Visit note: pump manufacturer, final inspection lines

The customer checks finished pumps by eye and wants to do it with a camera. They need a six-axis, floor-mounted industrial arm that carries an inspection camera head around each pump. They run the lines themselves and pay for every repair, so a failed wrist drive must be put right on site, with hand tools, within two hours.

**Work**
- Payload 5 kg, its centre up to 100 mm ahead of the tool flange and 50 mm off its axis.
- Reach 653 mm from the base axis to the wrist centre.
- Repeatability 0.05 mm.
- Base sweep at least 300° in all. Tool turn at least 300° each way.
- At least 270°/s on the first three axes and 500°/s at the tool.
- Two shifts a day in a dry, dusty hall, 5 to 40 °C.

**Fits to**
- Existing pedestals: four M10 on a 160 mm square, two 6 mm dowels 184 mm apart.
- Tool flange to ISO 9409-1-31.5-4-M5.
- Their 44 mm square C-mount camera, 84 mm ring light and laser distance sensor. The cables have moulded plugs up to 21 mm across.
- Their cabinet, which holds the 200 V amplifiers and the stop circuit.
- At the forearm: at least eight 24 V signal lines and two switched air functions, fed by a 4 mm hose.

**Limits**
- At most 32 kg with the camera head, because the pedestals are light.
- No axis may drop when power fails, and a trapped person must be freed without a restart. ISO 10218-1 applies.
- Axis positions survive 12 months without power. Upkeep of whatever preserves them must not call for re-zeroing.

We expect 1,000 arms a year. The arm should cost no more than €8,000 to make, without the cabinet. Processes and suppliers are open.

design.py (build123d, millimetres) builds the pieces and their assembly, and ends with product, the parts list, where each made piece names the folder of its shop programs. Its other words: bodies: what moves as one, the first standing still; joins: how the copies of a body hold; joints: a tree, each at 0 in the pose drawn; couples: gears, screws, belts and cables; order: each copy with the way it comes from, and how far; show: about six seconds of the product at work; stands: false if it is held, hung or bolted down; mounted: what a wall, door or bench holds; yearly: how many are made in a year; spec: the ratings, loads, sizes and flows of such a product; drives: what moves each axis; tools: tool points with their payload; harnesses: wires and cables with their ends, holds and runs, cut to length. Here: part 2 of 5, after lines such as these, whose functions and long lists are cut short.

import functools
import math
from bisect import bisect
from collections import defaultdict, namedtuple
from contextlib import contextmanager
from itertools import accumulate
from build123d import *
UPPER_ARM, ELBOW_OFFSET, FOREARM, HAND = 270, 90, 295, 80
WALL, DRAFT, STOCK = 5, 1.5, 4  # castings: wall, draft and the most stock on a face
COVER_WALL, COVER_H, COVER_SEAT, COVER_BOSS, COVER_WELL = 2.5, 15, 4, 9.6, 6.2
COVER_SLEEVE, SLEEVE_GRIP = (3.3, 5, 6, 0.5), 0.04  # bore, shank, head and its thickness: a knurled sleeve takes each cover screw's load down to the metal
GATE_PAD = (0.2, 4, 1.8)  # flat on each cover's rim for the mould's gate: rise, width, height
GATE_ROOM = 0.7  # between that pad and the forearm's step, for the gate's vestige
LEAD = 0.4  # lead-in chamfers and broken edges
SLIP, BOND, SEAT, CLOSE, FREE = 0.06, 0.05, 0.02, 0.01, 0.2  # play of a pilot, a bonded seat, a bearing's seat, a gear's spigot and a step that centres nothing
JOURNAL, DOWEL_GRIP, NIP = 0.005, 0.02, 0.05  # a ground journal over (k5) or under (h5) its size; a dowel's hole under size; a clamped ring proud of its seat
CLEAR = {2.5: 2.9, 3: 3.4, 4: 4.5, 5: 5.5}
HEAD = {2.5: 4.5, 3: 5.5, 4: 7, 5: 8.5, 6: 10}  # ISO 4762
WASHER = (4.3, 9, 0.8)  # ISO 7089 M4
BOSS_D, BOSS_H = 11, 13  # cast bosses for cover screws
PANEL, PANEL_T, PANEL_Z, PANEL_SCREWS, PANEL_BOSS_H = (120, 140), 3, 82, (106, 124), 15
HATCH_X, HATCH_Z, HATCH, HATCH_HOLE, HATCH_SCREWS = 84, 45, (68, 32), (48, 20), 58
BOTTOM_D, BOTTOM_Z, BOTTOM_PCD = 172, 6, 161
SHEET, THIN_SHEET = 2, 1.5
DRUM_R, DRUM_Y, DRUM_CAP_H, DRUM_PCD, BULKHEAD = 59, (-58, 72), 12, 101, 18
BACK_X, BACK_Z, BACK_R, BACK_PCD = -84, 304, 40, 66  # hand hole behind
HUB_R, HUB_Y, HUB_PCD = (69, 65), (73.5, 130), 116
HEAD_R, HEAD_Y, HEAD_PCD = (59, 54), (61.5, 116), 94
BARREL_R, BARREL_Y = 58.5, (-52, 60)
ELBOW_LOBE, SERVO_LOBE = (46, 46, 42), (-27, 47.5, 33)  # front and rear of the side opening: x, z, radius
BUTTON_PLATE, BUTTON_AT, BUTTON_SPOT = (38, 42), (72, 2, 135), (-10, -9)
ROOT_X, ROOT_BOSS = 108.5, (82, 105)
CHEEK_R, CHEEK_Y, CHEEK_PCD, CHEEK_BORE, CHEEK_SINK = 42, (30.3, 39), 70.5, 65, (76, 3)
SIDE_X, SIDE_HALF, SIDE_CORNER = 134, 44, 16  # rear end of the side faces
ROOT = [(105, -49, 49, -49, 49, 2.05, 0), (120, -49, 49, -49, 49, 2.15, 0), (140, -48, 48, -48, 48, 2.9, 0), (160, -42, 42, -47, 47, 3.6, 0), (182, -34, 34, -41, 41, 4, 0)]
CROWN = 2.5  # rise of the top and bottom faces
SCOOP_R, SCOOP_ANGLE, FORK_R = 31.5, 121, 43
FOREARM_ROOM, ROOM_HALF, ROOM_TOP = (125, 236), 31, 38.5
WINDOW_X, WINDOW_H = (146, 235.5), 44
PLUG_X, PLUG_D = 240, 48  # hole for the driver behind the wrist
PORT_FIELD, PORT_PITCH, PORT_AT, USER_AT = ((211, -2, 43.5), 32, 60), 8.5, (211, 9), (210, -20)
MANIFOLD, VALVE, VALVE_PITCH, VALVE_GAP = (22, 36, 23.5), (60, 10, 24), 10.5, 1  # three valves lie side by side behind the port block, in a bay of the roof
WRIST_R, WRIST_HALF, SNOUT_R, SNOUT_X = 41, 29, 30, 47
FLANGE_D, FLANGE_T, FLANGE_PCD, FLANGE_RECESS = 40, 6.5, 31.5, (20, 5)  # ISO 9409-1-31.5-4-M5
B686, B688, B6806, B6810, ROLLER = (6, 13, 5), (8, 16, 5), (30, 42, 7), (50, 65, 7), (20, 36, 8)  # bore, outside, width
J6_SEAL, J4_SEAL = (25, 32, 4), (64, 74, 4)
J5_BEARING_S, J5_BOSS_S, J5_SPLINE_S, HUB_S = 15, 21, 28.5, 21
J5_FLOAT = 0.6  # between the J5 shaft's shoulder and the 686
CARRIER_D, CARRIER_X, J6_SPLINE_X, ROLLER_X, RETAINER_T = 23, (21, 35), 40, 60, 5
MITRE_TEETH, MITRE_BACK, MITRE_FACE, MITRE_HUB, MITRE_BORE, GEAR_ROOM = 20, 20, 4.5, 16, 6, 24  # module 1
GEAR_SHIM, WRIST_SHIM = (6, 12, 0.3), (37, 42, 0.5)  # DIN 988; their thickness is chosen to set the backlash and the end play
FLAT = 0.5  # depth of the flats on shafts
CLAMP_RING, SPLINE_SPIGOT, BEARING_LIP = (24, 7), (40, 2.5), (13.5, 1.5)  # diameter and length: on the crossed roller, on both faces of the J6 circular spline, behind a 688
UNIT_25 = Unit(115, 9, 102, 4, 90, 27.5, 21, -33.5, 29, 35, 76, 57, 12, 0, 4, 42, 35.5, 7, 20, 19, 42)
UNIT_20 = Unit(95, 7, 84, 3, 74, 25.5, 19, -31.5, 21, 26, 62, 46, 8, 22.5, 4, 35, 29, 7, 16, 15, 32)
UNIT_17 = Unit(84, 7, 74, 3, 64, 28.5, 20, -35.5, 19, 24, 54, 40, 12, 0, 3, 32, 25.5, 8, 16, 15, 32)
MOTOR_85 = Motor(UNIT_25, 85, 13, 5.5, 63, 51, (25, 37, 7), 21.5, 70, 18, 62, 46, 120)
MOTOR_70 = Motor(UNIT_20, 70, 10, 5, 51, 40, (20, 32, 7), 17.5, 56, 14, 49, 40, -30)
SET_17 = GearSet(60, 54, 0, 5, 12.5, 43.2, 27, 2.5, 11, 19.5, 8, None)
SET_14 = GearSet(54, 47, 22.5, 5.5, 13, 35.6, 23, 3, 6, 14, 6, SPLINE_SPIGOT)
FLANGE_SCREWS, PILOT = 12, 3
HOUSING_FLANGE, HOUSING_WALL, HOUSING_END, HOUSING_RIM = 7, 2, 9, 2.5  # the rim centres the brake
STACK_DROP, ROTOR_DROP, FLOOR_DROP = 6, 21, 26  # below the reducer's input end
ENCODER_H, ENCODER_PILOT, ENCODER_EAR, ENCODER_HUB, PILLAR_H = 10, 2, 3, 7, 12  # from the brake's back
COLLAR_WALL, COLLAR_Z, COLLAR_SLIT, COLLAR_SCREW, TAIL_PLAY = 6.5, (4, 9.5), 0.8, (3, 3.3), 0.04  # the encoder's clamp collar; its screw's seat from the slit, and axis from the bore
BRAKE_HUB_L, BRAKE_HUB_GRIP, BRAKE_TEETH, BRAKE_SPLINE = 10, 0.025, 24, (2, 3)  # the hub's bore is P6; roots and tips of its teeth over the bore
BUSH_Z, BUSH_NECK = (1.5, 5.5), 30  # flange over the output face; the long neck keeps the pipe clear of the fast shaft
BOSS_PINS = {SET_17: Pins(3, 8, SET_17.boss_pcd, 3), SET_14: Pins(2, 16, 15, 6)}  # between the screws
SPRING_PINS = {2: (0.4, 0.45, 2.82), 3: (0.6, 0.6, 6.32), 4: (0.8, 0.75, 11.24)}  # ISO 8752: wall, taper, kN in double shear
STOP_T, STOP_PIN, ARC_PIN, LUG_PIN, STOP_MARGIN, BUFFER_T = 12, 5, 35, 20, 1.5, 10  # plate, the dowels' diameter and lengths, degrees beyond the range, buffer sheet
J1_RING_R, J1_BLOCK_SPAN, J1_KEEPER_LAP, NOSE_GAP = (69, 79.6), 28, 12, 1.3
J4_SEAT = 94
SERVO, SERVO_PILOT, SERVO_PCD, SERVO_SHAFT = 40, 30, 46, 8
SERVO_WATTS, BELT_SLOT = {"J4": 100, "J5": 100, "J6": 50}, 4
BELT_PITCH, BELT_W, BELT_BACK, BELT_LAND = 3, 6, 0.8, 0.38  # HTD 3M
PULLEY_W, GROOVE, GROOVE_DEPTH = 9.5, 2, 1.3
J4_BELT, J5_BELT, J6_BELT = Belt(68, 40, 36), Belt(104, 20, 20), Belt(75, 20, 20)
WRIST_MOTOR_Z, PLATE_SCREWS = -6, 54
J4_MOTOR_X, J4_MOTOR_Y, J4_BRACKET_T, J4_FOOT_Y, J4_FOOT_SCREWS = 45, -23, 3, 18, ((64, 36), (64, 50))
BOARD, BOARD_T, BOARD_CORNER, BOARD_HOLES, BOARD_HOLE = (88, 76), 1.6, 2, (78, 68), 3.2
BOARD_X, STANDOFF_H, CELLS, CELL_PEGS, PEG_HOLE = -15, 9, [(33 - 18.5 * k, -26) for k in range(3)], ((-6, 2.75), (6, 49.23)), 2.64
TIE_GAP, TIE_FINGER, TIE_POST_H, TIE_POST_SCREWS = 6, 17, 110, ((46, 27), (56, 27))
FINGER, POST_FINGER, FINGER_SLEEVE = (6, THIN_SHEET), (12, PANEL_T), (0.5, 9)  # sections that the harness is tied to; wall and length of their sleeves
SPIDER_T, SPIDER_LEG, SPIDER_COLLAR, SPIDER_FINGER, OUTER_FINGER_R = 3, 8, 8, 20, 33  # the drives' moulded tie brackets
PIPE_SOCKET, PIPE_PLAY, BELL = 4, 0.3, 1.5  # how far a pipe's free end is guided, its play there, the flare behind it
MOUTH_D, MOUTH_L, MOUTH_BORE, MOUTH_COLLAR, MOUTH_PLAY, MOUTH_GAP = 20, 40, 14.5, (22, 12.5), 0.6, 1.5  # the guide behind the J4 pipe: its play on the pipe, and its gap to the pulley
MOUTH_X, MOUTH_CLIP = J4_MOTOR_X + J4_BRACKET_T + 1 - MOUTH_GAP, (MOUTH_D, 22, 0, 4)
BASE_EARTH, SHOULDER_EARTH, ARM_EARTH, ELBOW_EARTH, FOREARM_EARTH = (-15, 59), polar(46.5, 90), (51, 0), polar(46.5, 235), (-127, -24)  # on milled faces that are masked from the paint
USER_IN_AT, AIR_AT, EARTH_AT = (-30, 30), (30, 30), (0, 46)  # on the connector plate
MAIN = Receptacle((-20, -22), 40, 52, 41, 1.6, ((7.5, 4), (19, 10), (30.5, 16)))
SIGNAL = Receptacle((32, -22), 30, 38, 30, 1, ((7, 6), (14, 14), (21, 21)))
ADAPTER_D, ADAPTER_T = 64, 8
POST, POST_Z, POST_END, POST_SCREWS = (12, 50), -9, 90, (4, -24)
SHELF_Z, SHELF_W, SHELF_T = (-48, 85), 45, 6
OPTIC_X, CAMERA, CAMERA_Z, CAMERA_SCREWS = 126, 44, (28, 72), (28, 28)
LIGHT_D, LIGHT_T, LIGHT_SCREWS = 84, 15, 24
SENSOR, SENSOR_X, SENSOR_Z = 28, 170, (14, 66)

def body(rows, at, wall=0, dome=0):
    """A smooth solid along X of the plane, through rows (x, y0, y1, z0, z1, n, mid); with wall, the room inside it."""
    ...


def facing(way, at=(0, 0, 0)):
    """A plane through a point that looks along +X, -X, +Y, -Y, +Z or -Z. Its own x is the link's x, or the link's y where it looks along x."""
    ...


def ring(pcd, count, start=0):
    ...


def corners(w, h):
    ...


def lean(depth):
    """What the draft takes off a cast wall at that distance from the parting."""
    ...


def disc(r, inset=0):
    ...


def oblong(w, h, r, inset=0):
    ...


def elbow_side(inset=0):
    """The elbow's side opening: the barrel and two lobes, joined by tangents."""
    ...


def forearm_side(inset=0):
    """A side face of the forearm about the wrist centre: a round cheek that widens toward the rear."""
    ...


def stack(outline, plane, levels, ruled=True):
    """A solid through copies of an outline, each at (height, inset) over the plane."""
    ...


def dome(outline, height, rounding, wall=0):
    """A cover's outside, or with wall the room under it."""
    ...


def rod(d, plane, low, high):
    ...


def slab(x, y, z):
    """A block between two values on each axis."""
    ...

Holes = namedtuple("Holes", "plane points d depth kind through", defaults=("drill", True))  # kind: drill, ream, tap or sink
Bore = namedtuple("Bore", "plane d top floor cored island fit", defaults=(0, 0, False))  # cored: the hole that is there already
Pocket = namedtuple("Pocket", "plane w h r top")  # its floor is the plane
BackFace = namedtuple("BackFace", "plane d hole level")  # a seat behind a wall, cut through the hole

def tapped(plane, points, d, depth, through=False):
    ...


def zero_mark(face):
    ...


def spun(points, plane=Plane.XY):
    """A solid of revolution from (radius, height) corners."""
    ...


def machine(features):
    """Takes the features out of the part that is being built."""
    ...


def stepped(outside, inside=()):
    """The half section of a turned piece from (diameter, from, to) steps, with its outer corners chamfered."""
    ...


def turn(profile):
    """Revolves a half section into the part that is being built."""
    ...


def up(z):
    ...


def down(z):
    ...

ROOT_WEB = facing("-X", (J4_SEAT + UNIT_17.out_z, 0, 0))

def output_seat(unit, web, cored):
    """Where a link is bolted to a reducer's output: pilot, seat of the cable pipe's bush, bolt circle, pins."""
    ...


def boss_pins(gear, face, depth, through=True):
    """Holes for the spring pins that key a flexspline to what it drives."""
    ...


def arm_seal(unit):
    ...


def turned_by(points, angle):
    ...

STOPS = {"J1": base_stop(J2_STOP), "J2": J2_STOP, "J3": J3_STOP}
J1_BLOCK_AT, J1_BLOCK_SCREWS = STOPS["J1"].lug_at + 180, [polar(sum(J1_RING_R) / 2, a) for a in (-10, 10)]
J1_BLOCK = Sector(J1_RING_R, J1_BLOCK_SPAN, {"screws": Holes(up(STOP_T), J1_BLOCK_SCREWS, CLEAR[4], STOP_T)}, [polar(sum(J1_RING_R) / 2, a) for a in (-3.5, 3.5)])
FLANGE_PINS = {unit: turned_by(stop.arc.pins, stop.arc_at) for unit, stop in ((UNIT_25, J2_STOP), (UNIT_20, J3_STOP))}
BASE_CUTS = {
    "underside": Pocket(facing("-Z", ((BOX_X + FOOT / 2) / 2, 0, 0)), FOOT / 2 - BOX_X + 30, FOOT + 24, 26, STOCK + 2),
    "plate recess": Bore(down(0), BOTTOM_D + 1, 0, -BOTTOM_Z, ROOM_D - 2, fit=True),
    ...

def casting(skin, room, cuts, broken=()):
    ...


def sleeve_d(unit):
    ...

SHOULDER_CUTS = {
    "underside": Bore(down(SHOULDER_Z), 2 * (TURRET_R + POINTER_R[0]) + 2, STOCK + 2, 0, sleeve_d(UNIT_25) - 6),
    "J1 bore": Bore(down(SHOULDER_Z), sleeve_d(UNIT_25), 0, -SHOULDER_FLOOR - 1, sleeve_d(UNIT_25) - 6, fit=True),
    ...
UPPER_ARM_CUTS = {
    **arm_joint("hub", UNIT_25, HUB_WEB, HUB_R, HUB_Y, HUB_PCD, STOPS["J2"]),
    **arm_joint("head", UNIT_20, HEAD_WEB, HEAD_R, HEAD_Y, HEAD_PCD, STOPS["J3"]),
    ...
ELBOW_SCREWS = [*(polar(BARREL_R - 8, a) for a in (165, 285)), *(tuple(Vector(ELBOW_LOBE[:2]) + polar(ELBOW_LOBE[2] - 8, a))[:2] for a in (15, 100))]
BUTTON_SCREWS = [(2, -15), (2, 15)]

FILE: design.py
# ======== Forearm
def belt_centres(belt):
    """Distance between the pulleys at which the belt is taut."""
    free = BELT_PITCH * (belt.teeth - (belt.driven + belt.driver) / 2) / 4
    return free + math.sqrt(free ** 2 - ((belt.driven - belt.driver) * BELT_PITCH / math.pi) ** 2 / 8)


def wrist_motor_x(belt):
    return -math.sqrt(belt_centres(belt) ** 2 - WRIST_MOTOR_Z ** 2)


J5_SIDE, J6_SIDE = facing("-Y", (FOREARM, -CHEEK_Y[1], 0)), facing("+Y", (FOREARM, CHEEK_Y[1], 0))
PORT_FACE, PLUG_FACE = facing("+Z", PORT_FIELD[0]), facing("+X", (PLUG_X, 0, 0))
FOREARM_CLIP_SEAT = facing("+Z", (238, -31, 43))
SIDE_SCREWS = [(x, side * z) for x, z in ((-48, 35.5), (-152, 32)) for side in (1, -1)]
PORTS = [(PORT_AT[0] + row * 5.5, PORT_AT[1] + (k - (count - 1) / 2) * PORT_PITCH) for row, count in ((-1, 4), (1, 3)) for k in range(count)]


def cheek(name, side, belt):
    motor_v = WRIST_MOTOR_Z * side.y_dir.Z
    cuts = {"face": Pocket(Plane(side * Pos(SIDE_X - FOREARM - GATE_PAD[0] - GATE_ROOM + 110, 0)), 220, 140, 26, 12),
            "flange seat": Bore(side, CHEEK_SINK[0] + 0.4, 0, -CHEEK_SINK[1], CHEEK_BORE - 7),
            "bore": Bore(side, CHEEK_BORE, -CHEEK_SINK[1], CHEEK_Y[0] - CHEEK_Y[1] - 1, CHEEK_BORE - 7, fit=True),
            "flange screws": tapped(side.offset(-CHEEK_SINK[1]), ring(CHEEK_PCD, 8), 3, 6, True),
            "cover screws": tapped(side, SIDE_SCREWS, 3, 7.5),
            "plate screws": tapped(side, [(wrist_motor_x(belt), motor_v + k * PLATE_SCREWS / 2) for k in (1, -1)], 4, 10, True)}
    return {f"{name} {key}": cut for key, cut in cuts.items()}


ROOT_FACE, BOSS_FACE = ROOT_WEB.origin.X - ROOT_X, ROOT_WEB.origin.X - ROOT_BOSS[1]
FOREARM_CUTS = {
    **cheek("J5", J5_SIDE, J5_BELT), **cheek("J6", J6_SIDE, J6_BELT),
    "boss face": Bore(ROOT_WEB, 102, BOSS_FACE + STOCK + 2, BOSS_FACE, UNIT_17.bush - 8),
    "root face": Bore(ROOT_WEB, 122, BOSS_FACE, ROOT_FACE, island=ROOT_BOSS[0]),
    "seal seat": Bore(ROOT_WEB, J4_SEAL[1], BOSS_FACE, BOSS_FACE - J4_SEAL[2], UNIT_17.bush - 8, fit=True),
    "reducer room": Bore(ROOT_WEB, UNIT_17.body + 4, BOSS_FACE - J4_SEAL[2], PILOT, UNIT_17.bush - 8),
    **output_seat(UNIT_17, ROOT_WEB, UNIT_17.bush - 8),
    "screw seat": BackFace(ROOT_WEB, UNIT_17.out_pcd + 9, UNIT_17.bush - 3, -UNIT_17.web),
    "port field": Pocket(PORT_FACE, *PORT_FIELD[1:], 6.5, STOCK),
    "clip seat": Pocket(Plane(FOREARM_CLIP_SEAT * Pos(0, -6)), 14, 26, 6.5, STOCK),
    "ports": Holes(up(PORT_FACE.origin.Z), PORTS, CLEAR[5], WALL + 1),
    "user socket": tapped(up(PORT_FACE.origin.Z), [USER_AT], 12, WALL + 1, True),
    "clip screw": tapped(FOREARM_CLIP_SEAT, [(0, 0)], 4, 8),
    "earth screw": tapped(J6_SIDE, [FOREARM_EARTH], 4, CHEEK_Y[1] - ROOM_HALF, True),
    "plug seat": Bore(PLUG_FACE, PLUG_D + 5, 24, 0, PLUG_D - 6),
    "plug hole": Bore(PLUG_FACE, PLUG_D, 0, FOREARM_ROOM[1] - PLUG_X - 1, PLUG_D - 6),
    "J4 mark": zero_mark(facing("-Y", (ROOT_X + 3, ROOT[0][1], 0))),
    "J5 mark": zero_mark(facing("-Z", (FOREARM, -CHEEK_Y[0] - 4, -CHEEK_R - 0.5))),
}


@functools.cache
def forearm_skin():
    half = CHEEK_Y[1] + 3
    with BuildPart() as skin:
        add(stack(forearm_side, facing("-Y", (FOREARM, 0, 0)), [(y, CROWN * ((y / CHEEK_Y[1]) ** 2 - 1)) for y in (-half - 1, 0, half + 1)], ruled=False))
        with BuildSketch(Plane.YZ):
            Polygon((half - lean(50), -50), (half, 0), (half - lean(50), 50), (lean(50) - half, 50), (-half, 0), (lean(50) - half, -50), align=None)
        extrude(amount=FOREARM + 50, mode=Mode.INTERSECT)
        add(body(ROOT, Plane.XY))
        with BuildPart(mode=Mode.SUBTRACT):  # the fork, with a scoop above and below for the wrist's snout
            add(rod(2 * FORK_R, facing("+Y", (FOREARM, 0, 0)), -half, half))
            add(slab((FOREARM - 20, FOREARM + 60), (-half, half), (-60, 60)))
            with BuildSketch(Plane.YZ):
                gap = CHEEK_Y[0]
                Polygon((gap + lean(60), -60), (gap, 0), (gap + lean(60), 60), (-gap - lean(60), 60), (-gap, 0), (-gap - lean(60), -60), align=None)
            extrude(amount=FOREARM + 70, mode=Mode.INTERSECT)
        for x, z in (polar(1, SCOOP_ANGLE), polar(1, -SCOOP_ANGLE)):
            with BuildSketch(Plane((FOREARM, 0, 0), x_dir=(z, 0, -x), z_dir=(x, 0, z)).offset(20)):
                Ellipse(SCOOP_R, CHEEK_Y[0] + 0.4)
            extrude(amount=80, mode=Mode.SUBTRACT)
    return skin.part


@functools.cache
def forearm_room():
    (rear, front), (c, s) = FOREARM_ROOM, polar(1, 180 - SCOOP_ANGLE)
    knee, brow = ((FOREARM - front) * s - SCOOP_R - WALL) / c, FOREARM - (SCOOP_R + WALL + ROOM_TOP * c) / s
    with BuildPart() as room:
        with BuildSketch(Plane.XZ):
            upper = [(front, knee), (brow, ROOM_TOP), (rear + 26, ROOM_TOP), (rear, 27)]
            Polygon(*upper, *[(x, -z) for x, z in upper[::-1]], align=None)
        extrude(amount=ROOM_HALF, both=True)
        fillet(room.edges().filter_by(Plane.XZ).filter_by(lambda e: e.center().X < front - 0.1), 3)
        with Locations((PORT_AT[0] - (MANIFOLD[0] + VALVE[0]) / 2, PORT_AT[1], ROOM_TOP - MANIFOLD[2] + VALVE[2] / 2)):
            Box(VALVE[0] + 4 * VALVE_GAP, 2 * VALVE_PITCH + VALVE[1] + 2 * VALVE_GAP, VALVE[2] + 2 * VALVE_GAP)
        for x, z in SIDE_SCREWS[2:]:
            for side in (J5_SIDE, J6_SIDE):
                add(rod(BOSS_D, Plane(side * Pos(x, z)), -BOSS_H, 0), mode=Mode.SUBTRACT)
        with BuildSketch(Plane.XZ):
            with Locations((sum(WINDOW_X) / 2, WRIST_MOTOR_Z)):
                RectangleRounded(WINDOW_X[1] - WINDOW_X[0], WINDOW_H, 4)
        extrude(amount=CHEEK_Y[1] + 3 * STOCK, both=True)
    return room.part


def make_forearm():
    return casting(forearm_skin(), forearm_room(), FOREARM_CUTS)


# ======== Wrist
J5_AXIS, HUB_AXIS, J6_AXIS = facing("-Y"), facing("+Y"), facing("+X")
J6_SCREWS = ring(SET_14.pcd, 8, SET_14.start)
J6_LONG, J6_SHORT = [p for p in J6_SCREWS if abs(p[0]) < abs(p[1])], [p for p in J6_SCREWS if abs(p[0]) > abs(p[1])]
WRIST_CUTS = {
    "J5 face": Bore(J5_AXIS, 2 * WRIST_R + 7, WRIST_HALF + STOCK + 1, WRIST_HALF),
    "6810 seat": Bore(J5_AXIS, B6810[1] + SEAT, WRIST_HALF, J5_BEARING_S, island=SET_17.boss + 4, fit=True),
    "boss": Bore(J5_AXIS, SET_17.boss + 8, WRIST_HALF, J5_BOSS_S + 1.2),
    "flexspline seat": Bore(J5_AXIS, SET_17.boss, J5_BOSS_S + 1.2, J5_BOSS_S, fit=True),
    "6810 relief": Bore(J5_AXIS, B6810[1] - 5, J5_BEARING_S, J5_BEARING_S - 1, island=SET_17.boss + 4),
    "686 seat": Bore(J5_AXIS, B686[1] + SEAT, J5_BOSS_S, J5_BOSS_S - B686[2], fit=True),
    "686 relief": Holes(J5_AXIS.offset(J5_BOSS_S - B686[2]), [(0, 0)], 10, 5),
    "flexspline screws": tapped(J5_AXIS.offset(J5_BOSS_S), ring(SET_17.boss_pcd, 6), 3, J5_BOSS_S - GEAR_ROOM / 2, True),
    "flexspline pins": boss_pins(SET_17, J5_AXIS.offset(J5_BOSS_S), BOSS_PINS[SET_17].length - SET_17.boss_t + 0.5, False),
    "hub face": Bore(HUB_AXIS, 2 * WRIST_R + 7, WRIST_HALF + STOCK + 1, WRIST_HALF),
    "6806 seat": Bore(HUB_AXIS, B6806[1] + SEAT, WRIST_HALF, HUB_S - WRIST_SHIM[2], fit=True),
    "gear room": Bore(HUB_AXIS, GEAR_ROOM + 1, HUB_S - WRIST_SHIM[2], -GEAR_ROOM / 2),
    "snout": Bore(J6_AXIS, 2 * SNOUT_R + 2, SNOUT_X + STOCK + 1, SNOUT_X),
    "unit seat": Bore(J6_AXIS, SET_14.od, SNOUT_X, CARRIER_X[1], fit=True),
    "carrier bore": Bore(J6_AXIS, CARRIER_D + 0.5, CARRIER_X[1], 2),
    "unit screws": tapped(J6_AXIS.offset(CARRIER_X[1]), J6_LONG, 3, 10),
    "J5 mark": zero_mark(facing("-Z", (0, 3 - WRIST_HALF, -WRIST_R))),
}


@functools.cache
def wrist_skin():
    with BuildPart() as skin:
        add(rod(2 * WRIST_R, Plane((0, 0, 0), x_dir=(-1, 0, 0), z_dir=(0, 1, 0)), -WRIST_HALF - 2, WRIST_HALF + 2))
        add(rod(2 * SNOUT_R, J6_AXIS, 0, SNOUT_X + 2))
        fillet(skin.edges().filter_by(GeomType.BSPLINE), 3)
    return skin.part


def make_wrist():
    with BuildPart() as wrist:
        add(wrist_skin())
        machine(WRIST_CUTS)
    return wrist.part


# ======== Moulded covers: the rim lies on z = 0
Cover = namedtuple("Cover", "outline height rounding screws gate_y", defaults=(0,))
SHOULDER_CAP = Cover(functools.partial(disc, DRUM_R - lean(DRUM_Y[0])), DRUM_CAP_H, 12, SHOULDER_CUTS["cap screws"].points)
SHOULDER_COVER = Cover(functools.partial(disc, BACK_R), DRUM_CAP_H, 14, SHOULDER_CUTS["back screws"].points)
HUB_COVER = Cover(functools.partial(disc, HUB_R[1]), COVER_H, 18, UPPER_ARM_CUTS["hub cover screws"].points)
HEAD_COVER = Cover(functools.partial(disc, HEAD_R[1]), COVER_H, 14, UPPER_ARM_CUTS["head cover screws"].points)
ELBOW_COVER = Cover(lambda inset: elbow_side(inset + lean(BARREL_Y[0])), COVER_H, 16, ELBOW_SCREWS, SERVO_LOBE[1])
FOREARM_COVER = Cover(forearm_side, COVER_H, 22, [(CHEEK_PCD / 2, 0), *SIDE_SCREWS])


def cover_outside(cover):
    """The dome with its gate pad and screw wells."""
    rear, (rise, width, height) = cover.outline(0).bounding_box().min.X, GATE_PAD
    hole, seat = (COVER_SLEEVE[1] - SLEEVE_GRIP) / 2, COVER_SEAT - COVER_SLEEVE[3]
    with BuildPart() as outside:
        add(dome(*cover[:3]))
        add(slab((rear - rise, rear + COVER_WALL / 2), (cover.gate_y - width / 2, cover.gate_y + width / 2), (0, height)))
        with Locations(*cover.screws):
            add(spun([(0, 0), (hole, 0), (hole, seat), (COVER_WELL / 2, seat), (COVER_WELL / 2 + 0.25, cover.height + 1), (0, cover.height + 1)]), mode=Mode.SUBTRACT)
    return outside.part


def cover_room(cover):
    """The room under the dome, less the screw bosses."""
    with BuildPart() as room:
        add(dome(*cover[:3], COVER_WALL))
        with Locations(*[(*p, -1) for p in cover.screws]):
            Cone(COVER_BOSS / 2, COVER_BOSS / 2 + 0.4, cover.height + 1, align=(Align.CENTER, Align.CENTER, Align.MIN), mode=Mode.SUBTRACT)
    return room.part


def shell(cover):
    with BuildPart() as moulding:
        add(cover_outside(cover))
        add(cover_room(cover), mode=Mode.SUBTRACT)
    return moulding.part


def make_shoulder_cap():
    return shell(SHOULDER_CAP)


def make_shoulder_cover():
    return shell(SHOULDER_COVER)


def make_hub_cover():
    return shell(HUB_COVER)


def make_head_cover():
    return shell(HEAD_COVER)


def make_elbow_cover():
    return shell(ELBOW_COVER)


def make_forearm_cover():
    return shell(FOREARM_COVER)


# ======== Turned pieces: the half section, then holes and flats
Turned = namedtuple("Turned", "profile cuts", defaults=({},))


def lathe_part(turned):
    with BuildPart() as part:
        turn(turned.profile)
        machine(turned.cuts)
    return part.part


def flat_on(d, low, high):
    """A flat along +x of a shaft."""
    return Pocket(facing("+X", (d / 2 - FLAT, 0, (low + high) / 2)), d + 16, high - low, 3.5, 1)


def motor_levels(motor):
    """Heights in a drive, from the seat of the reducer's flange: top of the stack, floor and end of the housing, backs of the brake and the encoder."""
    floor = motor.unit.in_z - FLOOR_DROP
    end = floor - HOUSING_END
    return motor.unit.in_z - STACK_DROP, floor, end, end - motor.brake_h, end - motor.brake_h - ENCODER_H


def brake_screws(motor):
    return ring(motor.pcd, 3)


def pillar_points(motor):
    return ring(motor.pcd, 3, 60)


def encoder_screws(motor):
    return ring(motor.pcd, 2, 90)


def brake_threads(motor):
    return tapped(up(motor.brake_h), pillar_points(motor) + encoder_screws(motor), 3, 7)


def lead_hole(motor):
    return polar(motor.brake_d / 2 + 3, motor.lead_angle)


def motor_housing(motor):
    unit, (top, floor, end, _, _) = motor.unit, motor_levels(motor)
    rim, seat, step, shoulder = end - HOUSING_RIM, floor - motor.bearing[2], -unit.depth - 1, top - motor.stack
    return Turned(stepped([(sleeve_d(unit) - SLIP, rim, -HOUSING_FLANGE), (arm_seal(unit)[0], -HOUSING_FLANGE, 0)],
                          [(motor.brake_d + SEAT, rim, end), (motor.bearing[1] - 3, end, seat - LEAD), (motor.bearing[1] + CLOSE, seat - LEAD, floor),  # the outer ring floats
                           (motor.od - 3.5, floor, shoulder), (motor.od + BOND, shoulder, step), (unit.body, step, 0)]),
                  {"flange screws": Holes(up(0), ring(unit.pcd, FLANGE_SCREWS), CLEAR[unit.screw], HOUSING_FLANGE),
                   "dowels": Holes(up(0), FLANGE_PINS[unit], STOP_PIN + FREE, HOUSING_FLANGE),
                   "brake screws": tapped(down(end), brake_screws(motor), 3, HOUSING_END, True),
                   "leads": Holes(down(rim), [lead_hole(motor)], 3.4, HOUSING_END + HOUSING_RIM)})


def rotor_shaft(motor):
    """The bearing and the brake's hub slide over the tail and are pressed on one ground journal. The tail is round, for the encoder's clamp collar."""
    unit, (_, floor, _, _, back) = motor.unit, motor_levels(motor)
    (bore, _, width), face, collar = motor.bearing, unit.in_z, unit.in_z - STACK_DROP + 1
    journal = floor - width - BRAKE_HUB_L
    return Turned(stepped([(bore - TAIL_PLAY, back + 1, journal - LEAD), (bore + JOURNAL, journal, floor), (bore + 3, floor, face - ROTOR_DROP),
                           (motor.bore - BOND, face - ROTOR_DROP, collar), (motor.bore + 3, collar, face + PILOT)],
                          [(motor.tail_bore, back + 1, face), (unit.in_d, face, face + PILOT)]),
                  {"screws": Holes(up(face), ring(unit.in_pcd, 6), CLEAR[3], ROTOR_DROP)})


def pipe_bush(unit):
    low, high = BUSH_Z
    bore, outer, neck = unit.pipe_bore / 2, (unit.bush - BOND) / 2, unit.pipe / 2 + 1.2
    seat = (unit.pipe + 2 * BOND) / 2
    return Turned([(neck, -BUSH_NECK), (neck, low), (outer, low), (outer, high - LEAD), (outer - LEAD, high), (bore + 6, high), (bore + 2.6, high - 1.5), (bore + 0.6, high - 4),
                   (bore, -1), (seat, -1), (seat, -BUSH_NECK)])


def pipe_mouth():
    """Fixed in the elbow, it keeps the harness on the J4 axis from the rear wall on. The pipe turns in its socket, and draws out of it with the forearm."""
    r, throat, socket, (collar, step), floor = MOUTH_D / 2, MOUTH_BORE / 2, (UNIT_17.pipe + MOUTH_PLAY) / 2, MOUTH_COLLAR, PIPE_SOCKET + 1
    return Turned([(collar / 2, 0), (collar / 2, step), (r, step), (r, MOUTH_L - LEAD), (r - LEAD, MOUTH_L), (throat + BELL, MOUTH_L), (throat + BELL / 4, MOUTH_L - 1.2),
                   (throat, MOUTH_L - 3), (throat, floor), (socket, floor), (socket, 1), (socket + 1, 0)])


def bell_mouth(unit, play):
    """The half section of a socket that hides a pipe's sawn end, and of the flare behind it."""
    socket, throat, floor = (unit.pipe + play) / 2, unit.pipe_bore / 2 - FREE, PIPE_SOCKET + 0.5
    return [(socket + LEAD, 0), (socket, LEAD), (socket, floor), (throat, floor), (throat, floor + 1), (throat + BELL / 4, SPIDER_COLLAR - 1.2), (throat + BELL, SPIDER_COLLAR)]


J5_SPLINE_END, HUB_END = J5_SPLINE_S + SET_17.width, CHEEK_Y[1] + SHEET
CHEEK_SEAT, PULLEY_END = CHEEK_Y[1] - CHEEK_SINK[1], CHEEK_Y[1] + SHEET + PULLEY_W
J6_SPLINE_END, RETAINER_X = J6_SPLINE_X + SET_14.width, ROLLER_X + ROLLER[2]
RETAINER_END, FLANGE_BACK = RETAINER_X + RETAINER_T, HAND - FLANGE_T
GEAR_COLLAR = MITRE_BACK + GEAR_SHIM[2]
J4_PULLEY_Z = J4_MOTOR_X + J4_BRACKET_T + 1 - J4_SEAT
OUTER_688_S, SPIGOT_FLOOR, CLAMP_X = CHEEK_Y[1] - B688[2], J6_SPLINE_X - SPLINE_SPIGOT[1] - FREE, ROLLER_X - CLAMP_RING[1]
CARRIER_688_X = (CARRIER_X[0] + BEARING_LIP[1], J6_SPLINE_X - PILOT - B688[2])
CHEEK_HOLES = Holes(up(CHEEK_Y[1]), ring(CHEEK_PCD, 8), CLEAR[3], CHEEK_SINK[1])
TOOL_SCREWS, TOOL_DOWEL = ring(FLANGE_PCD, 4, 45), [(0, FLANGE_PCD / 2)]

HOUSING_85, HOUSING_70 = motor_housing(MOTOR_85), motor_housing(MOTOR_70)
SHAFT_85, SHAFT_70 = rotor_shaft(MOTOR_85), rotor_shaft(MOTOR_70)
BUSH_20, BUSH_16 = pipe_bush(UNIT_25), pipe_bush(UNIT_20)
ENCODER_SPACER = Turned(  # J1 carries no weight and has no brake; this ring has a brake's pilots and holes
    stepped([(MOTOR_85.brake_d, 0, MOTOR_85.brake_h)], [(MOTOR_85.encoder_d + SEAT, 0, MOTOR_85.brake_h)]),
    {"screws": Holes(up(MOTOR_85.brake_h), brake_screws(MOTOR_85), CLEAR[3], MOTOR_85.brake_h), "threads": brake_threads(MOTOR_85)})
PIPE_MOUTH = pipe_mouth()
J5_JOURNAL = Turned(
    stepped([(B6810[0] - JOURNAL, J5_BEARING_S, J5_BEARING_S + B6810[2]), (B6810[0] + 3, J5_BEARING_S + B6810[2], 23), (SET_17.od + 3.5, 23, J5_SPLINE_S + 1.3)],
            [(45, J5_BEARING_S, J5_SPLINE_S), (SET_17.od, J5_SPLINE_S, J5_SPLINE_S + 1.3)]),
    {"spline screws": tapped(up(J5_SPLINE_S), ring(SET_17.pcd, 8, 22.5), 3, 6.5, True)})

J5_CAP = Turned(
    stepped([(CHEEK_BORE - SLIP, CHEEK_Y[0], CHEEK_SEAT), (CHEEK_SINK[0], CHEEK_SEAT, CHEEK_Y[1]), (22, CHEEK_Y[1], HUB_END - 0.5)],
            [(SET_17.od, CHEEK_Y[0], J5_SPLINE_END), (45, J5_SPLINE_END, OUTER_688_S), (B688[1] + SEAT, OUTER_688_S, CHEEK_Y[1]), (BEARING_LIP[0], CHEEK_Y[1], HUB_END - 0.5)]),
    {"flange screws": CHEEK_HOLES, "spline screws": Holes(up(CHEEK_Y[1]), J5_JOURNAL.cuts["spline screws"].points, CLEAR[3], CHEEK_Y[1] - J5_SPLINE_END)})
J5_SHAFT = Turned(  # the 688 alone locates it; its other end floats in the 686
    stepped([(B686[0] - SEAT, J5_BOSS_S - B686[2] - J5_FLOAT, J5_BOSS_S + J5_FLOAT), (SET_17.shaft - SEAT, J5_BOSS_S + J5_FLOAT, J5_SPLINE_END - 0.5),
             (10, J5_SPLINE_END - 0.5, OUTER_688_S), (B688[0] + JOURNAL, OUTER_688_S, PULLEY_END)]),
    {"wave generator flat": flat_on(SET_17.shaft, J5_BOSS_S - 1, J5_SPLINE_END - 1), "pulley flat": flat_on(B688[0], HUB_END - 0.5, PULLEY_END + 3)})
J6_HUB = Turned(
    stepped([(B6806[0] - 2 * JOURNAL, HUB_S, HUB_S + B6806[2]), (B6806[0] + 3, HUB_S + B6806[2], CHEEK_Y[0]), (CHEEK_BORE - SLIP, CHEEK_Y[0], CHEEK_SEAT), (CHEEK_SINK[0], CHEEK_SEAT, CHEEK_Y[1]), (22, CHEEK_Y[1], HUB_END - 0.5)],
            [(B688[1] + SEAT, HUB_S, CHEEK_Y[1]), (BEARING_LIP[0], CHEEK_Y[1], HUB_END - 0.5)]),
    {"flange screws": CHEEK_HOLES})
PINION_SHAFT = Turned(  # a bearing is pressed on from each end, up to the collar
    stepped([(MITRE_BORE - SEAT, 9, GEAR_COLLAR), (B688[0] + JOURNAL, GEAR_COLLAR, HUB_S + B688[2]), (10, HUB_S + B688[2], OUTER_688_S), (B688[0] + JOURNAL, OUTER_688_S, PULLEY_END)]),
    {"gear flat": flat_on(MITRE_BORE, 6, MITRE_BACK - 0.5), "pulley flat": flat_on(B688[0], HUB_END, PULLEY_END + 3)})
J6_CARRIER = Turned(
    stepped([(CARRIER_D, *CARRIER_X), (SET_14.od - FREE, CARRIER_X[1], J6_SPLINE_X)],
            [(BEARING_LIP[0], CARRIER_X[0], CARRIER_688_X[0]), (B688[1] + SEAT, CARRIER_688_X[0], SPIGOT_FLOOR), (SPLINE_SPIGOT[0] + CLOSE, SPIGOT_FLOOR, J6_SPLINE_X)]),
    {"long screws": Holes(up(J6_SPLINE_X), J6_LONG, CLEAR[3], 5), "short screws": tapped(up(J6_SPLINE_X), J6_SHORT, 3, 5, True)})
J6_JOURNAL_END = CARRIER_688_X[1] + B688[2] - FREE
J6_SHAFT = Turned(
    stepped([(MITRE_BORE - SEAT, 9, GEAR_COLLAR), (B688[0] + JOURNAL, GEAR_COLLAR, CARRIER_688_X[0] + B688[2]), (10, CARRIER_688_X[0] + B688[2], CARRIER_688_X[1]),
             (B688[0] + JOURNAL, CARRIER_688_X[1], J6_JOURNAL_END), (SET_14.shaft - SEAT, J6_JOURNAL_END, J6_SPLINE_END - 1)]),
    {"gear flat": flat_on(MITRE_BORE, 6, MITRE_BACK - 0.5), "wave generator flat": flat_on(SET_14.shaft, J6_JOURNAL_END + FREE, J6_SPLINE_END + 2)})
J6_HOUSING = Turned(
    stepped([(SET_14.od - FREE, J6_SPLINE_END, SNOUT_X + FREE), (2 * SNOUT_R - 1, SNOUT_X + FREE, RETAINER_X - NIP)],
            [(SPLINE_SPIGOT[0] + CLOSE, J6_SPLINE_END, J6_SPLINE_END + PILOT), (38, J6_SPLINE_END + PILOT, ROLLER_X - 1.5), (32, ROLLER_X - 1.5, ROLLER_X), (ROLLER[1], ROLLER_X, RETAINER_X - NIP)]),
    {"screws": Holes(up(RETAINER_X), J6_SCREWS, CLEAR[3], RETAINER_X - J6_SPLINE_END)})
J6_CLAMP_RING = Turned(  # clamps the crossed roller's inner ring, and gives the flexspline a flat seat
    stepped([(CLAMP_RING[0], CLAMP_X, ROLLER_X)]),
    {"spigot hole": Holes(up(ROLLER_X), [(0, 0)], SET_14.boss_bore + FREE, CLAMP_RING[1]), "screws": Holes(up(ROLLER_X), ring(SET_14.boss_pcd, 6), CLEAR[3], CLAMP_RING[1]),
     "pins": boss_pins(SET_14, up(ROLLER_X), CLAMP_RING[1])})
J6_RETAINER = Turned(
    stepped([(2 * SNOUT_R - 1, RETAINER_X, RETAINER_END)], [(30, RETAINER_X, RETAINER_END - J6_SEAL[2]), (J6_SEAL[1], RETAINER_END - J6_SEAL[2], RETAINER_END)]),
    {"screws": Holes(up(RETAINER_END), J6_SCREWS, CLEAR[3], RETAINER_T), "heads": Holes(up(RETAINER_END), J6_SCREWS, 6, 2, "sink", False),
     "J6 mark": zero_mark(facing("-Y", (0, 0.5 - SNOUT_R, RETAINER_X + RETAINER_T / 2)))})
TOOL_FLANGE = Turned(
    stepped([(SET_14.boss_bore - SEAT, CLAMP_X - 2, ROLLER_X + NIP), (ROLLER[0] - JOURNAL, ROLLER_X + NIP, RETAINER_X), (J6_SEAL[0], RETAINER_X, FLANGE_BACK), (FLANGE_D, FLANGE_BACK, HAND)],
            [(0, CLAMP_X - 2, HAND - FLANGE_RECESS[1]), (FLANGE_RECESS[0], HAND - FLANGE_RECESS[1], HAND)]),
    {"tool screws": tapped(up(HAND), TOOL_SCREWS, 5, FLANGE_T, True), "dowel": Holes(up(HAND), TOOL_DOWEL, 5, FLANGE_T, "ream"),
     "flexspline screws": tapped(down(ROLLER_X + NIP), ring(SET_14.boss_pcd, 6), 3, 7), "flexspline pins": boss_pins(SET_14, down(ROLLER_X + NIP), 6.5, False),
     "J6 mark": zero_mark(facing("-Y", (0, -FLANGE_D / 2, HAND - FLANGE_T / 2)))})
ADAPTER = Turned(
    stepped([(FLANGE_RECESS[0] - SLIP, -PILOT, 0), (ADAPTER_D, 0, ADAPTER_T)]),
    {"tool screws": Holes(up(ADAPTER_T), TOOL_SCREWS, CLEAR[5], ADAPTER_T), "dowel": Holes(up(ADAPTER_T), TOOL_DOWEL, 5 - DOWEL_GRIP, ADAPTER_T, "ream"),
     "post screws": Holes(down(-PILOT), [(0, -z) for z in POST_SCREWS], CLEAR[4], PILOT + ADAPTER_T), "heads": Holes(down(-PILOT), [(0, -z) for z in POST_SCREWS], 8, PILOT + 4.5, "sink", False)})


def pulley_d(teeth):
    return teeth * BELT_PITCH / math.pi - 2 * BELT_LAND


J4_TEETH_W = 8
J4_PULLEY = Turned(
    stepped([(pulley_d(J4_BELT.driven), J4_PULLEY_Z, J4_PULLEY_Z + J4_TEETH_W), (42, J4_PULLEY_Z + J4_TEETH_W, UNIT_17.in_z + PILOT)],
            [(UNIT_17.pipe + 1.5, J4_PULLEY_Z, UNIT_17.in_z), (UNIT_17.in_d, UNIT_17.in_z, UNIT_17.in_z + PILOT)]),
    {"screws": Holes(down(J4_PULLEY_Z), ring(UNIT_17.in_pcd, 6), CLEAR[3], UNIT_17.in_z - J4_PULLEY_Z), "heads": Holes(down(J4_PULLEY_Z), ring(UNIT_17.in_pcd, 6), 6, 3.2, "sink", False)})


def grooves(teeth, low, width):
    """Cuts a pulley's grooves into the part that is being built; one lies on +x."""
    with BuildSketch(up(low)) as gaps:
        with PolarLocations(pulley_d(teeth) / 2 - GROOVE_DEPTH + GROOVE, teeth):
            SlotOverall(2 * GROOVE, GROOVE)
    extrude(gaps.sketch, width, mode=Mode.SUBTRACT)


def make_j4_pulley():
    with BuildPart() as pulley:
        turn(J4_PULLEY.profile)
        machine(J4_PULLEY.cuts)
        grooves(J4_BELT.driven, J4_PULLEY_Z, J4_TEETH_W)
    return pulley.part


def make_large_motor_housing():
    return lathe_part(HOUSING_85)


def make_j3_motor_housing():
    return lathe_part(HOUSING_70)


def make_large_rotor_shaft():
    return lathe_part(SHAFT_85)


def make_j3_rotor_shaft():
    return lathe_part(SHAFT_70)


def make_large_pipe_bush():
    return lathe_part(BUSH_20)


def make_small_pipe_bush():
    return lathe_part(BUSH_16)


def make_encoder_spacer():
    return lathe_part(ENCODER_SPACER)


def make_pipe_mouth():
    return lathe_part(PIPE_MOUTH)


def make_j5_journal():
    return lathe_part(J5_JOURNAL)


def make_j5_cap():
    return lathe_part(J5_CAP)


def make_j5_shaft():
    return lathe_part(J5_SHAFT)


def make_j6_hub():
    return lathe_part(J6_HUB)


def make_pinion_shaft():
    return lathe_part(PINION_SHAFT)


def make_j6_carrier():
    return lathe_part(J6_CARRIER)


def make_j6_shaft():
    return lathe_part(J6_SHAFT)


def make_j6_housing():
    return lathe_part(J6_HOUSING)


def make_j6_clamp_ring():
    return lathe_part(J6_CLAMP_RING)


def make_j6_retainer():
    return lathe_part(J6_RETAINER)


def make_tool_flange():
    return lathe_part(TOOL_FLANGE)


def make_tool_adapter():
    return lathe_part(ADAPTER)


# ======== Moulded tie brackets: each stands on pillars clear of its encoder, guides the pipe's free end and has a finger that the harness is tied to
def finger_root(motor):
    """In line with the pipe's bore, so that the harness leaves it straight."""
    return motor.unit.pipe_bore / 2


def spider(motor, outer_finger=False):
    """The outer finger starts the long twist run to J4."""
    collar, fingers = finger_root(motor) + BELL + SPIDER_T, [(finger_root(motor) + SPIDER_T / 2, PIPE_SOCKET + 1), (-OUTER_FINGER_R - SPIDER_T / 2, 0)][:1 + outer_finger]
    with BuildPart() as bracket:
        with BuildSketch():
            with PolarLocations(motor.pcd / 4, 3, 60):
                SlotCenterToCenter(motor.pcd / 2, SPIDER_LEG)
            if outer_finger:
                SlotCenterPoint((fingers[1][0] / 2, 0), fingers[1], SPIDER_LEG)
            pierce(pillar_points(motor), 3 + FREE)
        extrude(amount=SPIDER_T)
        Cone(collar, collar - lean(SPIDER_COLLAR), SPIDER_COLLAR, align=(Align.CENTER, Align.CENTER, Align.MIN))
        add(spun([(0, 0), *bell_mouth(motor.unit, PIPE_PLAY), (0, SPIDER_COLLAR)]), mode=Mode.SUBTRACT)
        for x, root in fingers:
            add(stack(functools.partial(oblong, SPIDER_T, FINGER[0], 1), facing("+Z", (x, 0, 0)), [(root, 0), (SPIDER_FINGER, 0.2)]))
    return bracket.part


def make_large_tie_bracket():
    return spider(MOTOR_85)


def make_j3_tie_bracket():
    return spider(MOTOR_70, outer_finger=True)


# ======== Sawn pieces
def pipe_length(unit, end):
    return unit.out_z - 1 - end + PIPE_SOCKET


PIPES = {"large": (UNIT_25, pipe_length(UNIT_25, motor_levels(MOTOR_85)[3] - PILLAR_H)), "J3": (UNIT_20, pipe_length(UNIT_20, motor_levels(MOTOR_70)[3] - PILLAR_H)),
         "J4": (UNIT_17, pipe_length(UNIT_17, MOUTH_X - J4_SEAT))}


def pipe(unit, length):
    with BuildPart() as tube:
        with BuildSketch():
            Circle(unit.pipe / 2)
            Circle(unit.pipe_bore / 2, mode=Mode.SUBTRACT)
        extrude(amount=length)
    return tube.part


def make_large_pipe():
    return pipe(*PIPES["large"])


def make_j3_pipe():
    return pipe(*PIPES["J3"])


def make_j4_pipe():
    return pipe(*PIPES["J4"])


POST_CUTS = {"adapter screws": tapped(down(ADAPTER_T), [(0, -z) for z in POST_SCREWS], 4, 10), "shelf screws": tapped(up(POST_END), [(0, z) for z in POST_SCREWS], 4, 12)}


def make_camera_post():
    with BuildPart() as post:
        with BuildSketch(up(ADAPTER_T)):
            with Locations((0, POST_Z)):
                Rectangle(*POST)
        extrude(amount=POST_END - ADAPTER_T)
        machine(POST_CUTS)
    return post.part


# ======== Sheet pieces: the blank lies on z = 0
Fold = namedtuple("Fold", "start end angle overhang", defaults=(0.5,))  # the middle of the bend in the blank; the flange lies to the left of it, and may overhang its ends
BEND_K = 0.38


def allowance(t):
    """Length of a square bend whose inner radius is the thickness."""
    return math.pi / 2 * (1 + BEND_K) * t


def folded(blank, t, folds=(), cuts={}):
    with BuildPart() as sheet:
        extrude(blank, t, dir=(0, 0, 1))
        for fold in folds:
            along = (Vector(fold.end) - Vector(fold.start)).normalized()
            outward, width = Vector(-along.Y, along.X), math.dist(fold.start, fold.end)
            root = Plane(Vector(fold.end) - outward * allowance(t) / 2, x_dir=outward, z_dir=(0, 0, 1))
            hinge = Axis(root.from_local_coords((0, 0, 2 * t if fold.angle > 0 else -t)), along * math.copysign(1, fold.angle))
            flange = sheet.part & (root * slab((allowance(t), 200), (-fold.overhang, width + fold.overhang), (-1, t + 1)))
            add(root * slab((0, 200), (-fold.overhang, width + fold.overhang), (-1, t + 1)), mode=Mode.SUBTRACT)
            revolve(root * Face(Wire.make_polygon([(0, 0, 0), (0, width, 0), (0, width, t), (0, 0, t)])), hinge, abs(fold.angle))
            add(flange.translate(-outward * allowance(t)).rotate(hinge, abs(fold.angle)))
        machine(cuts)
    return sheet.part


def pierce(points, d):
    """Round holes in the sketch that is being drawn."""
    with Locations(*points):
        Circle(d / 2, mode=Mode.SUBTRACT)


def tie_bracket(pcd):
    """A bar under two screws, with a finger beside the axis that the harness is tied to."""
    root, feet = TIE_GAP + 2 * THIN_SHEET, [polar(pcd / 2, a) for a in (60, -60)]
    line, tip = root - allowance(THIN_SHEET) / 2, root - allowance(THIN_SHEET) - TIE_FINGER + 2 * THIN_SHEET
    with BuildSketch() as blank:
        with Locations((feet[0][0] + 1.6, 0)):
            Rectangle(4.4, 2 * feet[0][1])
        with Locations(*feet):
            Circle(4)
        with Locations((tip, 0)):
            Rectangle(feet[0][0] - tip, FINGER[0], align=(Align.MIN, Align.CENTER))
        fillet(blank.vertices().group_by(Axis.X)[0], 1.5)
        pierce(feet, CLEAR[3])
    return blank.sketch, THIN_SHEET, [Fold((line, -FINGER[0] / 2), (line, FINGER[0] / 2), 90)]


def tie_post():
    """It stands beside the board and reaches over it to the J1 axis."""
    width, t = POST_FINGER
    root, half, near, far, heel = TIE_GAP + 2 * t, width / 2, TIE_POST_SCREWS[0][0] - 5, TIE_POST_SCREWS[1][0] + 5, TIE_POST_SCREWS[0][1] + 7
    line, tip = root - allowance(t) / 2, root - allowance(t) - TIE_POST_H + 2 * t
    with BuildSketch() as blank:
        Polygon((far, heel), (near, heel), (near, tip + 60), (-half, tip + 25), (-half, tip), (half, tip), (half, tip + 16), (far, tip + 50), align=None)
        fillet(blank.vertices(), 2)
        pierce(TIE_POST_SCREWS, CLEAR[3])
    return blank.sketch, t, [Fold((far, line), (near, line), 90, far)]


J4_MOTOR_Z = ELBOW_OFFSET - math.sqrt(belt_centres(J4_BELT) ** 2 - J4_MOTOR_Y ** 2)
SERVO_SCREWS = ring(SERVO_PCD, 2, 135)


def j4_bracket():
    """Carries the J4 servo and leads its heat into the casting. Its foot slides to tension the belt, which passes its cut corner."""
    foot, bend = J4_FOOT_Y - 2 * J4_BRACKET_T, allowance(J4_BRACKET_T)
    low, high = J4_FOOT_SCREWS[0][1] - 7, J4_FOOT_SCREWS[1][1] + 7
    slots = [(foot + bend + x - J4_MOTOR_X - 2 * J4_BRACKET_T, z) for x, z in J4_FOOT_SCREWS]
    left, top, toe = J4_MOTOR_Y - SERVO / 2 - 1, J4_MOTOR_Z + SERVO / 2 + 1, slots[0][0] + 6
    with BuildSketch() as blank:
        Polygon((left, low), (toe, low), (toe, high), (J4_MOTOR_Y + SERVO / 2 + 3, high), (J4_MOTOR_Y + 6, top), (left, top), align=None)
        fillet(blank.vertices(), 3)
        pierce([(J4_MOTOR_Y, J4_MOTOR_Z)], SERVO_PILOT + 0.3)
        pierce([(J4_MOTOR_Y + u, J4_MOTOR_Z + v) for u, v in SERVO_SCREWS], CLEAR[3])
        with Locations(*slots):
            SlotCenterToCenter(BELT_SLOT, CLEAR[4], 90, mode=Mode.SUBTRACT)
    return blank.sketch, J4_BRACKET_T, [Fold((foot + bend / 2, high), (foot + bend / 2, low), 90)]


def motor_plate():
    """Its round corners pass the cover's bosses at both ends of the slots."""
    with BuildSketch() as blank:
        RectangleRounded(SERVO, PLATE_SCREWS + 11, 13)
        pierce([(0, 0)], SERVO_PILOT + 0.3)
        pierce(SERVO_SCREWS, CLEAR[3])
        with Locations(*ring(PLATE_SCREWS, 2, 90)):
            SlotCenterToCenter(BELT_SLOT, CLEAR[4], mode=Mode.SUBTRACT)
    return blank.sketch, SHEET


def bottom_plate():
    with BuildSketch() as blank:
        Circle(BOTTOM_D / 2)
        pierce(BASE_CUTS["plate screws"].points, CLEAR[4])
    return blank.sketch, PANEL_T, [], {"standoffs": Holes(up(PANEL_T), [(BOARD_X + x, y) for x, y in corners(*BOARD_HOLES)], 4.2, PANEL_T), "post screws": tapped(up(PANEL_T), turned_by(TIE_POST_SCREWS, 90), 3, PANEL_T, True)}


def receptacle_holes(socket):
    return [(socket.at[0] + u, socket.at[1] + v) for u, v in corners(socket.screws, socket.screws)]


def connector_plate():
    with BuildSketch() as blank:
        RectangleRounded(*PANEL, 5)
        pierce(corners(*PANEL_SCREWS), CLEAR[4])
        for socket in (MAIN, SIGNAL):
            pierce([socket.at], socket.d + 0.6)
        pierce([USER_IN_AT, AIR_AT], 12.4)
        pierce([EARTH_AT], CLEAR[4])
    return blank.sketch, PANEL_T, [], {"sockets": tapped(up(PANEL_T), receptacle_holes(MAIN) + receptacle_holes(SIGNAL), 3, PANEL_T, True)}


def hatch():
    with BuildSketch() as blank:
        RectangleRounded(*HATCH, 4)
        pierce(ring(HATCH_SCREWS, 2), CLEAR[3])
    return blank.sketch, THIN_SHEET


def button_plate():
    with BuildSketch() as blank:
        RectangleRounded(*BUTTON_PLATE, 6)
        pierce(BUTTON_SCREWS, CLEAR[3])
    return blank.sketch, PANEL_T, [], {"button": tapped(up(PANEL_T), [BUTTON_SPOT], 12, PANEL_T, True)}


def ring_sector(radii, span):
    with BuildSketch() as outline:
        with BuildLine():
            for r in radii:
                CenterArc((0, 0), r, -span / 2, span)
            for angle in (-span / 2, span / 2):
                Line(*(polar(r, angle) for r in radii))
        make_face()
    face = outline.face()
    return face if face.normal_at().Z > 0 else -face


def stop_plate(sector):
    with BuildSketch() as blank:
        add(ring_sector(sector.radii, sector.span))
        if sector.nose:
            tip, span = sector.nose
            root = min(sector.radii, key=lambda r: abs(r - tip))
            add(ring_sector((sum(sector.radii) / 2, tip), span))
            fillet(blank.vertices().sort_by_distance((root, 0, 0))[:2], 1)
    return blank.sketch, STOP_T, [], {**sector.screws, **({"dowels": Holes(up(STOP_T), sector.pins, STOP_PIN + SEAT, STOP_T, "ream")} if sector.pins else {})}


def stop_keeper():
    """Keeps the J1 buffers and the ends of the lug's ring down."""
    with BuildSketch() as blank:
        add(ring_sector(J1_RING_R, 360 - STOPS["J1"].lug.span + 2 * J1_KEEPER_LAP))
        pierce(J1_BLOCK_SCREWS, CLEAR[4])
    return blank.sketch, PANEL_T


def stop_buffer(joint):
    with BuildPart() as block:
        extrude(ring_sector(*STOPS[joint].buffer[:2]), BUFFER_T)
    return block.part


CAMERA_HOLES = [(y, sum(CAMERA_Z) / 2 + z) for y, z in corners(*CAMERA_SCREWS)]
STRAP_HOLES = [(x, sum(CAMERA_Z) / 2 - 4 + z) for x in (OPTIC_X + 10, SENSOR_X) for z in (-11, 11)]


def camera_shelf():
    with BuildSketch() as blank:
        with Locations((0, sum(SHELF_Z) / 2)):
            RectangleRounded(SHELF_W, SHELF_Z[1] - SHELF_Z[0], 2)
    return blank.sketch, SHELF_T, [], {"screws": Holes(up(SHELF_T), CAMERA_HOLES + POST_CUTS["shelf screws"].points, CLEAR[4], SHELF_T),
                                       "light screws": tapped(facing("-Y", (0, SHELF_Z[0], SHELF_T / 2)), ring(LIGHT_SCREWS, 2), 3, 7)}


def sensor_strap():
    with BuildSketch() as blank:
        with Locations(Vector(STRAP_HOLES[0]) / 2 + Vector(STRAP_HOLES[3]) / 2):
            RectangleRounded(STRAP_HOLES[3][0] - STRAP_HOLES[0][0] + 12, 34, 3)
        pierce(STRAP_HOLES, CLEAR[3])
    return blank.sketch, PANEL_T


def make_forearm_tie_bracket():
    return folded(*tie_bracket(UNIT_17.out_pcd))


def make_tie_post():
    return folded(*tie_post())


def make_j4_bracket():
    return folded(*j4_bracket())


def make_motor_plate():
    return folded(*motor_plate())


def make_bottom_plate():
    return folded(*bottom_plate())


def make_connector_plate():
    return folded(*connector_plate())


def make_hatch():
    return folded(*hatch())


def make_button_plate():
    return folded(*button_plate())


def make_j1_stop_arc():
    return folded(*stop_plate(STOPS["J1"].arc))


def make_j1_stop_lug():
    return folded(*stop_plate(STOPS["J1"].lug))


def make_j1_stop_block():
    return folded(*stop_plate(J1_BLOCK))


def make_j1_stop_keeper():
    return folded(*stop_keeper())


def make_j1_buffer():
    return stop_buffer("J1")


def make_j2_buffer():
    return stop_buffer("J2")


def make_j3_buffer():
    return stop_buffer("J3")


def make_j2_stop_arc():
    return folded(*stop_plate(STOPS["J2"].arc))


def make_j2_stop_lug():
    return folded(*stop_plate(STOPS["J2"].lug))


def make_j3_stop_arc():
    return folded(*stop_plate(STOPS["J3"].arc))


def make_j3_stop_lug():
    return folded(*stop_plate(STOPS["J3"].lug))


def make_camera_shelf():
    return folded(*camera_shelf())


def make_sensor_strap():
    return folded(*sensor_strap())


def make_encoder_board():
    with BuildPart() as board:
        with BuildSketch():
            RectangleRounded(*BOARD, BOARD_CORNER)
            pierce(corners(*BOARD_HOLES), BOARD_HOLE)
            pierce([Vector(cell) + peg for cell in CELLS for peg in CELL_PEGS], PEG_HOLE)
        extrude(amount=BOARD_T)
    return board.part


# ======== Bought parts
ON_FLOOR = (Align.CENTER, Align.CENTER, Align.MIN)


def sleeve(outer, inner, low, high, mode=Mode.ADD):
    """A ring about z in the part that is being built."""
    add(spun([(inner / 2, low), (outer / 2, low), (outer / 2, high), (inner / 2, high)]), mode=mode)


def d_bore(d, low, high):
    """A bore with a flat on +x in the part that is being built."""
    add(rod(d, Plane.XY, low, high) - slab((d / 2 - FLAT, d), (-d, d), (low - 1, high + 1)), mode=Mode.SUBTRACT)


def hex_socket(across, top, depth):
    with BuildSketch(up(top)) as socket:
        RegularPolygon(across / 2, 6, major_radius=False)
    extrude(socket.sketch, -depth, mode=Mode.SUBTRACT)


def shank(d, length):
    return [(0, -length), (0.38 * d, -length), (d / 2, 0.12 * d - length), (d / 2, 0)]


def make_cap_screw(d, length):  # ISO 4762
    with BuildPart() as screw:
        turn([*shank(d, length), (HEAD[d] / 2, 0), (HEAD[d] / 2, 0.9 * d), (0.45 * HEAD[d], d), (0, d)])
        hex_socket({2.5: 2, 3: 2.5, 4: 3, 5: 4, 6: 5}[d], d, 0.55 * d)
    return screw.part


def make_sems_screw(d, length):
    with BuildPart() as screw:
        sleeve(WASHER[1], 0, 0, WASHER[2])
        with Locations((0, 0, WASHER[2])):
            add(make_cap_screw(d, length))
    return screw.part


def make_button_screw(d, length):  # ISO 7380
    with BuildPart() as screw:
        with BuildSketch(Plane.XZ):
            with BuildLine():
                Polyline((0.45 * d, 0.55 * d), (0, 0.55 * d), *shank(d, length), (0.95 * d, 0), (0.95 * d, 0.08 * d))
                RadiusArc((0.95 * d, 0.08 * d), (0.45 * d, 0.55 * d), -d)
            make_face()
        revolve()
        hex_socket({3: 2, 4: 2.5}[d], 0.55 * d, 0.35 * d)
    return screw.part


def make_set_screw(d, length):  # ISO 4026
    with BuildPart() as screw:
        turn([*shank(d, length), (0, 0)])
        hex_socket(d / 2, 0, 0.38 * length)
    return screw.part


def make_nut(d, across, height):
    with BuildPart() as nut:
        hexagon(across, height)
        r, bevel = across / 2, 0.06 * across
        add(spun([(d / 2, 0), (r, 0), (1.2 * r, bevel), (1.2 * r, height - bevel), (r, height), (d / 2, height)]), mode=Mode.INTERSECT)
    return nut.part


def make_ring(inner, outer, height):
    with BuildPart() as part:
        sleeve(outer, inner, 0, height)
    return part.part


def make_earth_lock_washer():  # DIN 6798 A
    with BuildPart() as washer:
        sleeve(8, WASHER[0], 0, WASHER[2])
        with PolarLocations(4, 11):
            Box(1.8, 0.4, 2, mode=Mode.SUBTRACT)
    return washer.part


def make_dowel(d, length):  # ISO 2338 and ISO 8734
    return lathe_part(Turned(stepped([(d, 0, length)])))


def make_spring_pin(d, length):  # ISO 8752, as fitted; the slot looks along y
    wall, taper, _ = SPRING_PINS[d]
    r, tip = d / 2, (d - wall) / 2
    with BuildPart() as pin:
        turn([(r - wall, -length), (tip, -length), (r, taper - length), (r, -taper), (tip, 0), (r - wall, 0)])
        add(slab((-0.06 * d, 0.06 * d), (0, d), (-length, 0)), mode=Mode.SUBTRACT)
    return pin.part


def make_cover_sleeve():
    bore, shank_d, head_d, head_t = COVER_SLEEVE
    with BuildPart() as limiter:
        sleeve(shank_d, bore, 0, COVER_SEAT)
        sleeve(head_d, bore, COVER_SEAT - head_t, COVER_SEAT)
    return limiter.part


def ball_track(bore, outside, width, play=0):
    return spun([((bore + outside) / 4 + r, width / 2 + z) for r, z in ring(0.3 * (outside - bore) + 2 * play, 4)])


def make_inner_ring(bore, outside, width):
    with BuildPart() as part:
        sleeve(bore + 0.32 * (outside - bore), bore, 0, width)
        chamfer(part.edges().filter_by(GeomType.CIRCLE).sort_by(SortBy.RADIUS)[:2], 0.2)
        add(ball_track(bore, outside, width, SLIP), mode=Mode.SUBTRACT)
    return part.part


def make_outer_ring(bore, outside, width):
    """With its shields and balls."""
    with BuildPart() as part:
        sleeve(outside, outside - 0.36 * (outside - bore), 0, width)
        chamfer(part.edges().filter_by(GeomType.CIRCLE).sort_by(SortBy.RADIUS)[-2:], 0.3)
        sleeve(outside - 1, bore + 0.32 * (outside - bore) + 0.1, 0.3, width - 0.3)
        add(ball_track(bore, outside, width))
    return part.part


ROLLER_R, ROLLER_V, ROLLER_GAP = 13.85, 2.121, 0.25  # the rollers' circle, half their diagonal, half the gap between the rings
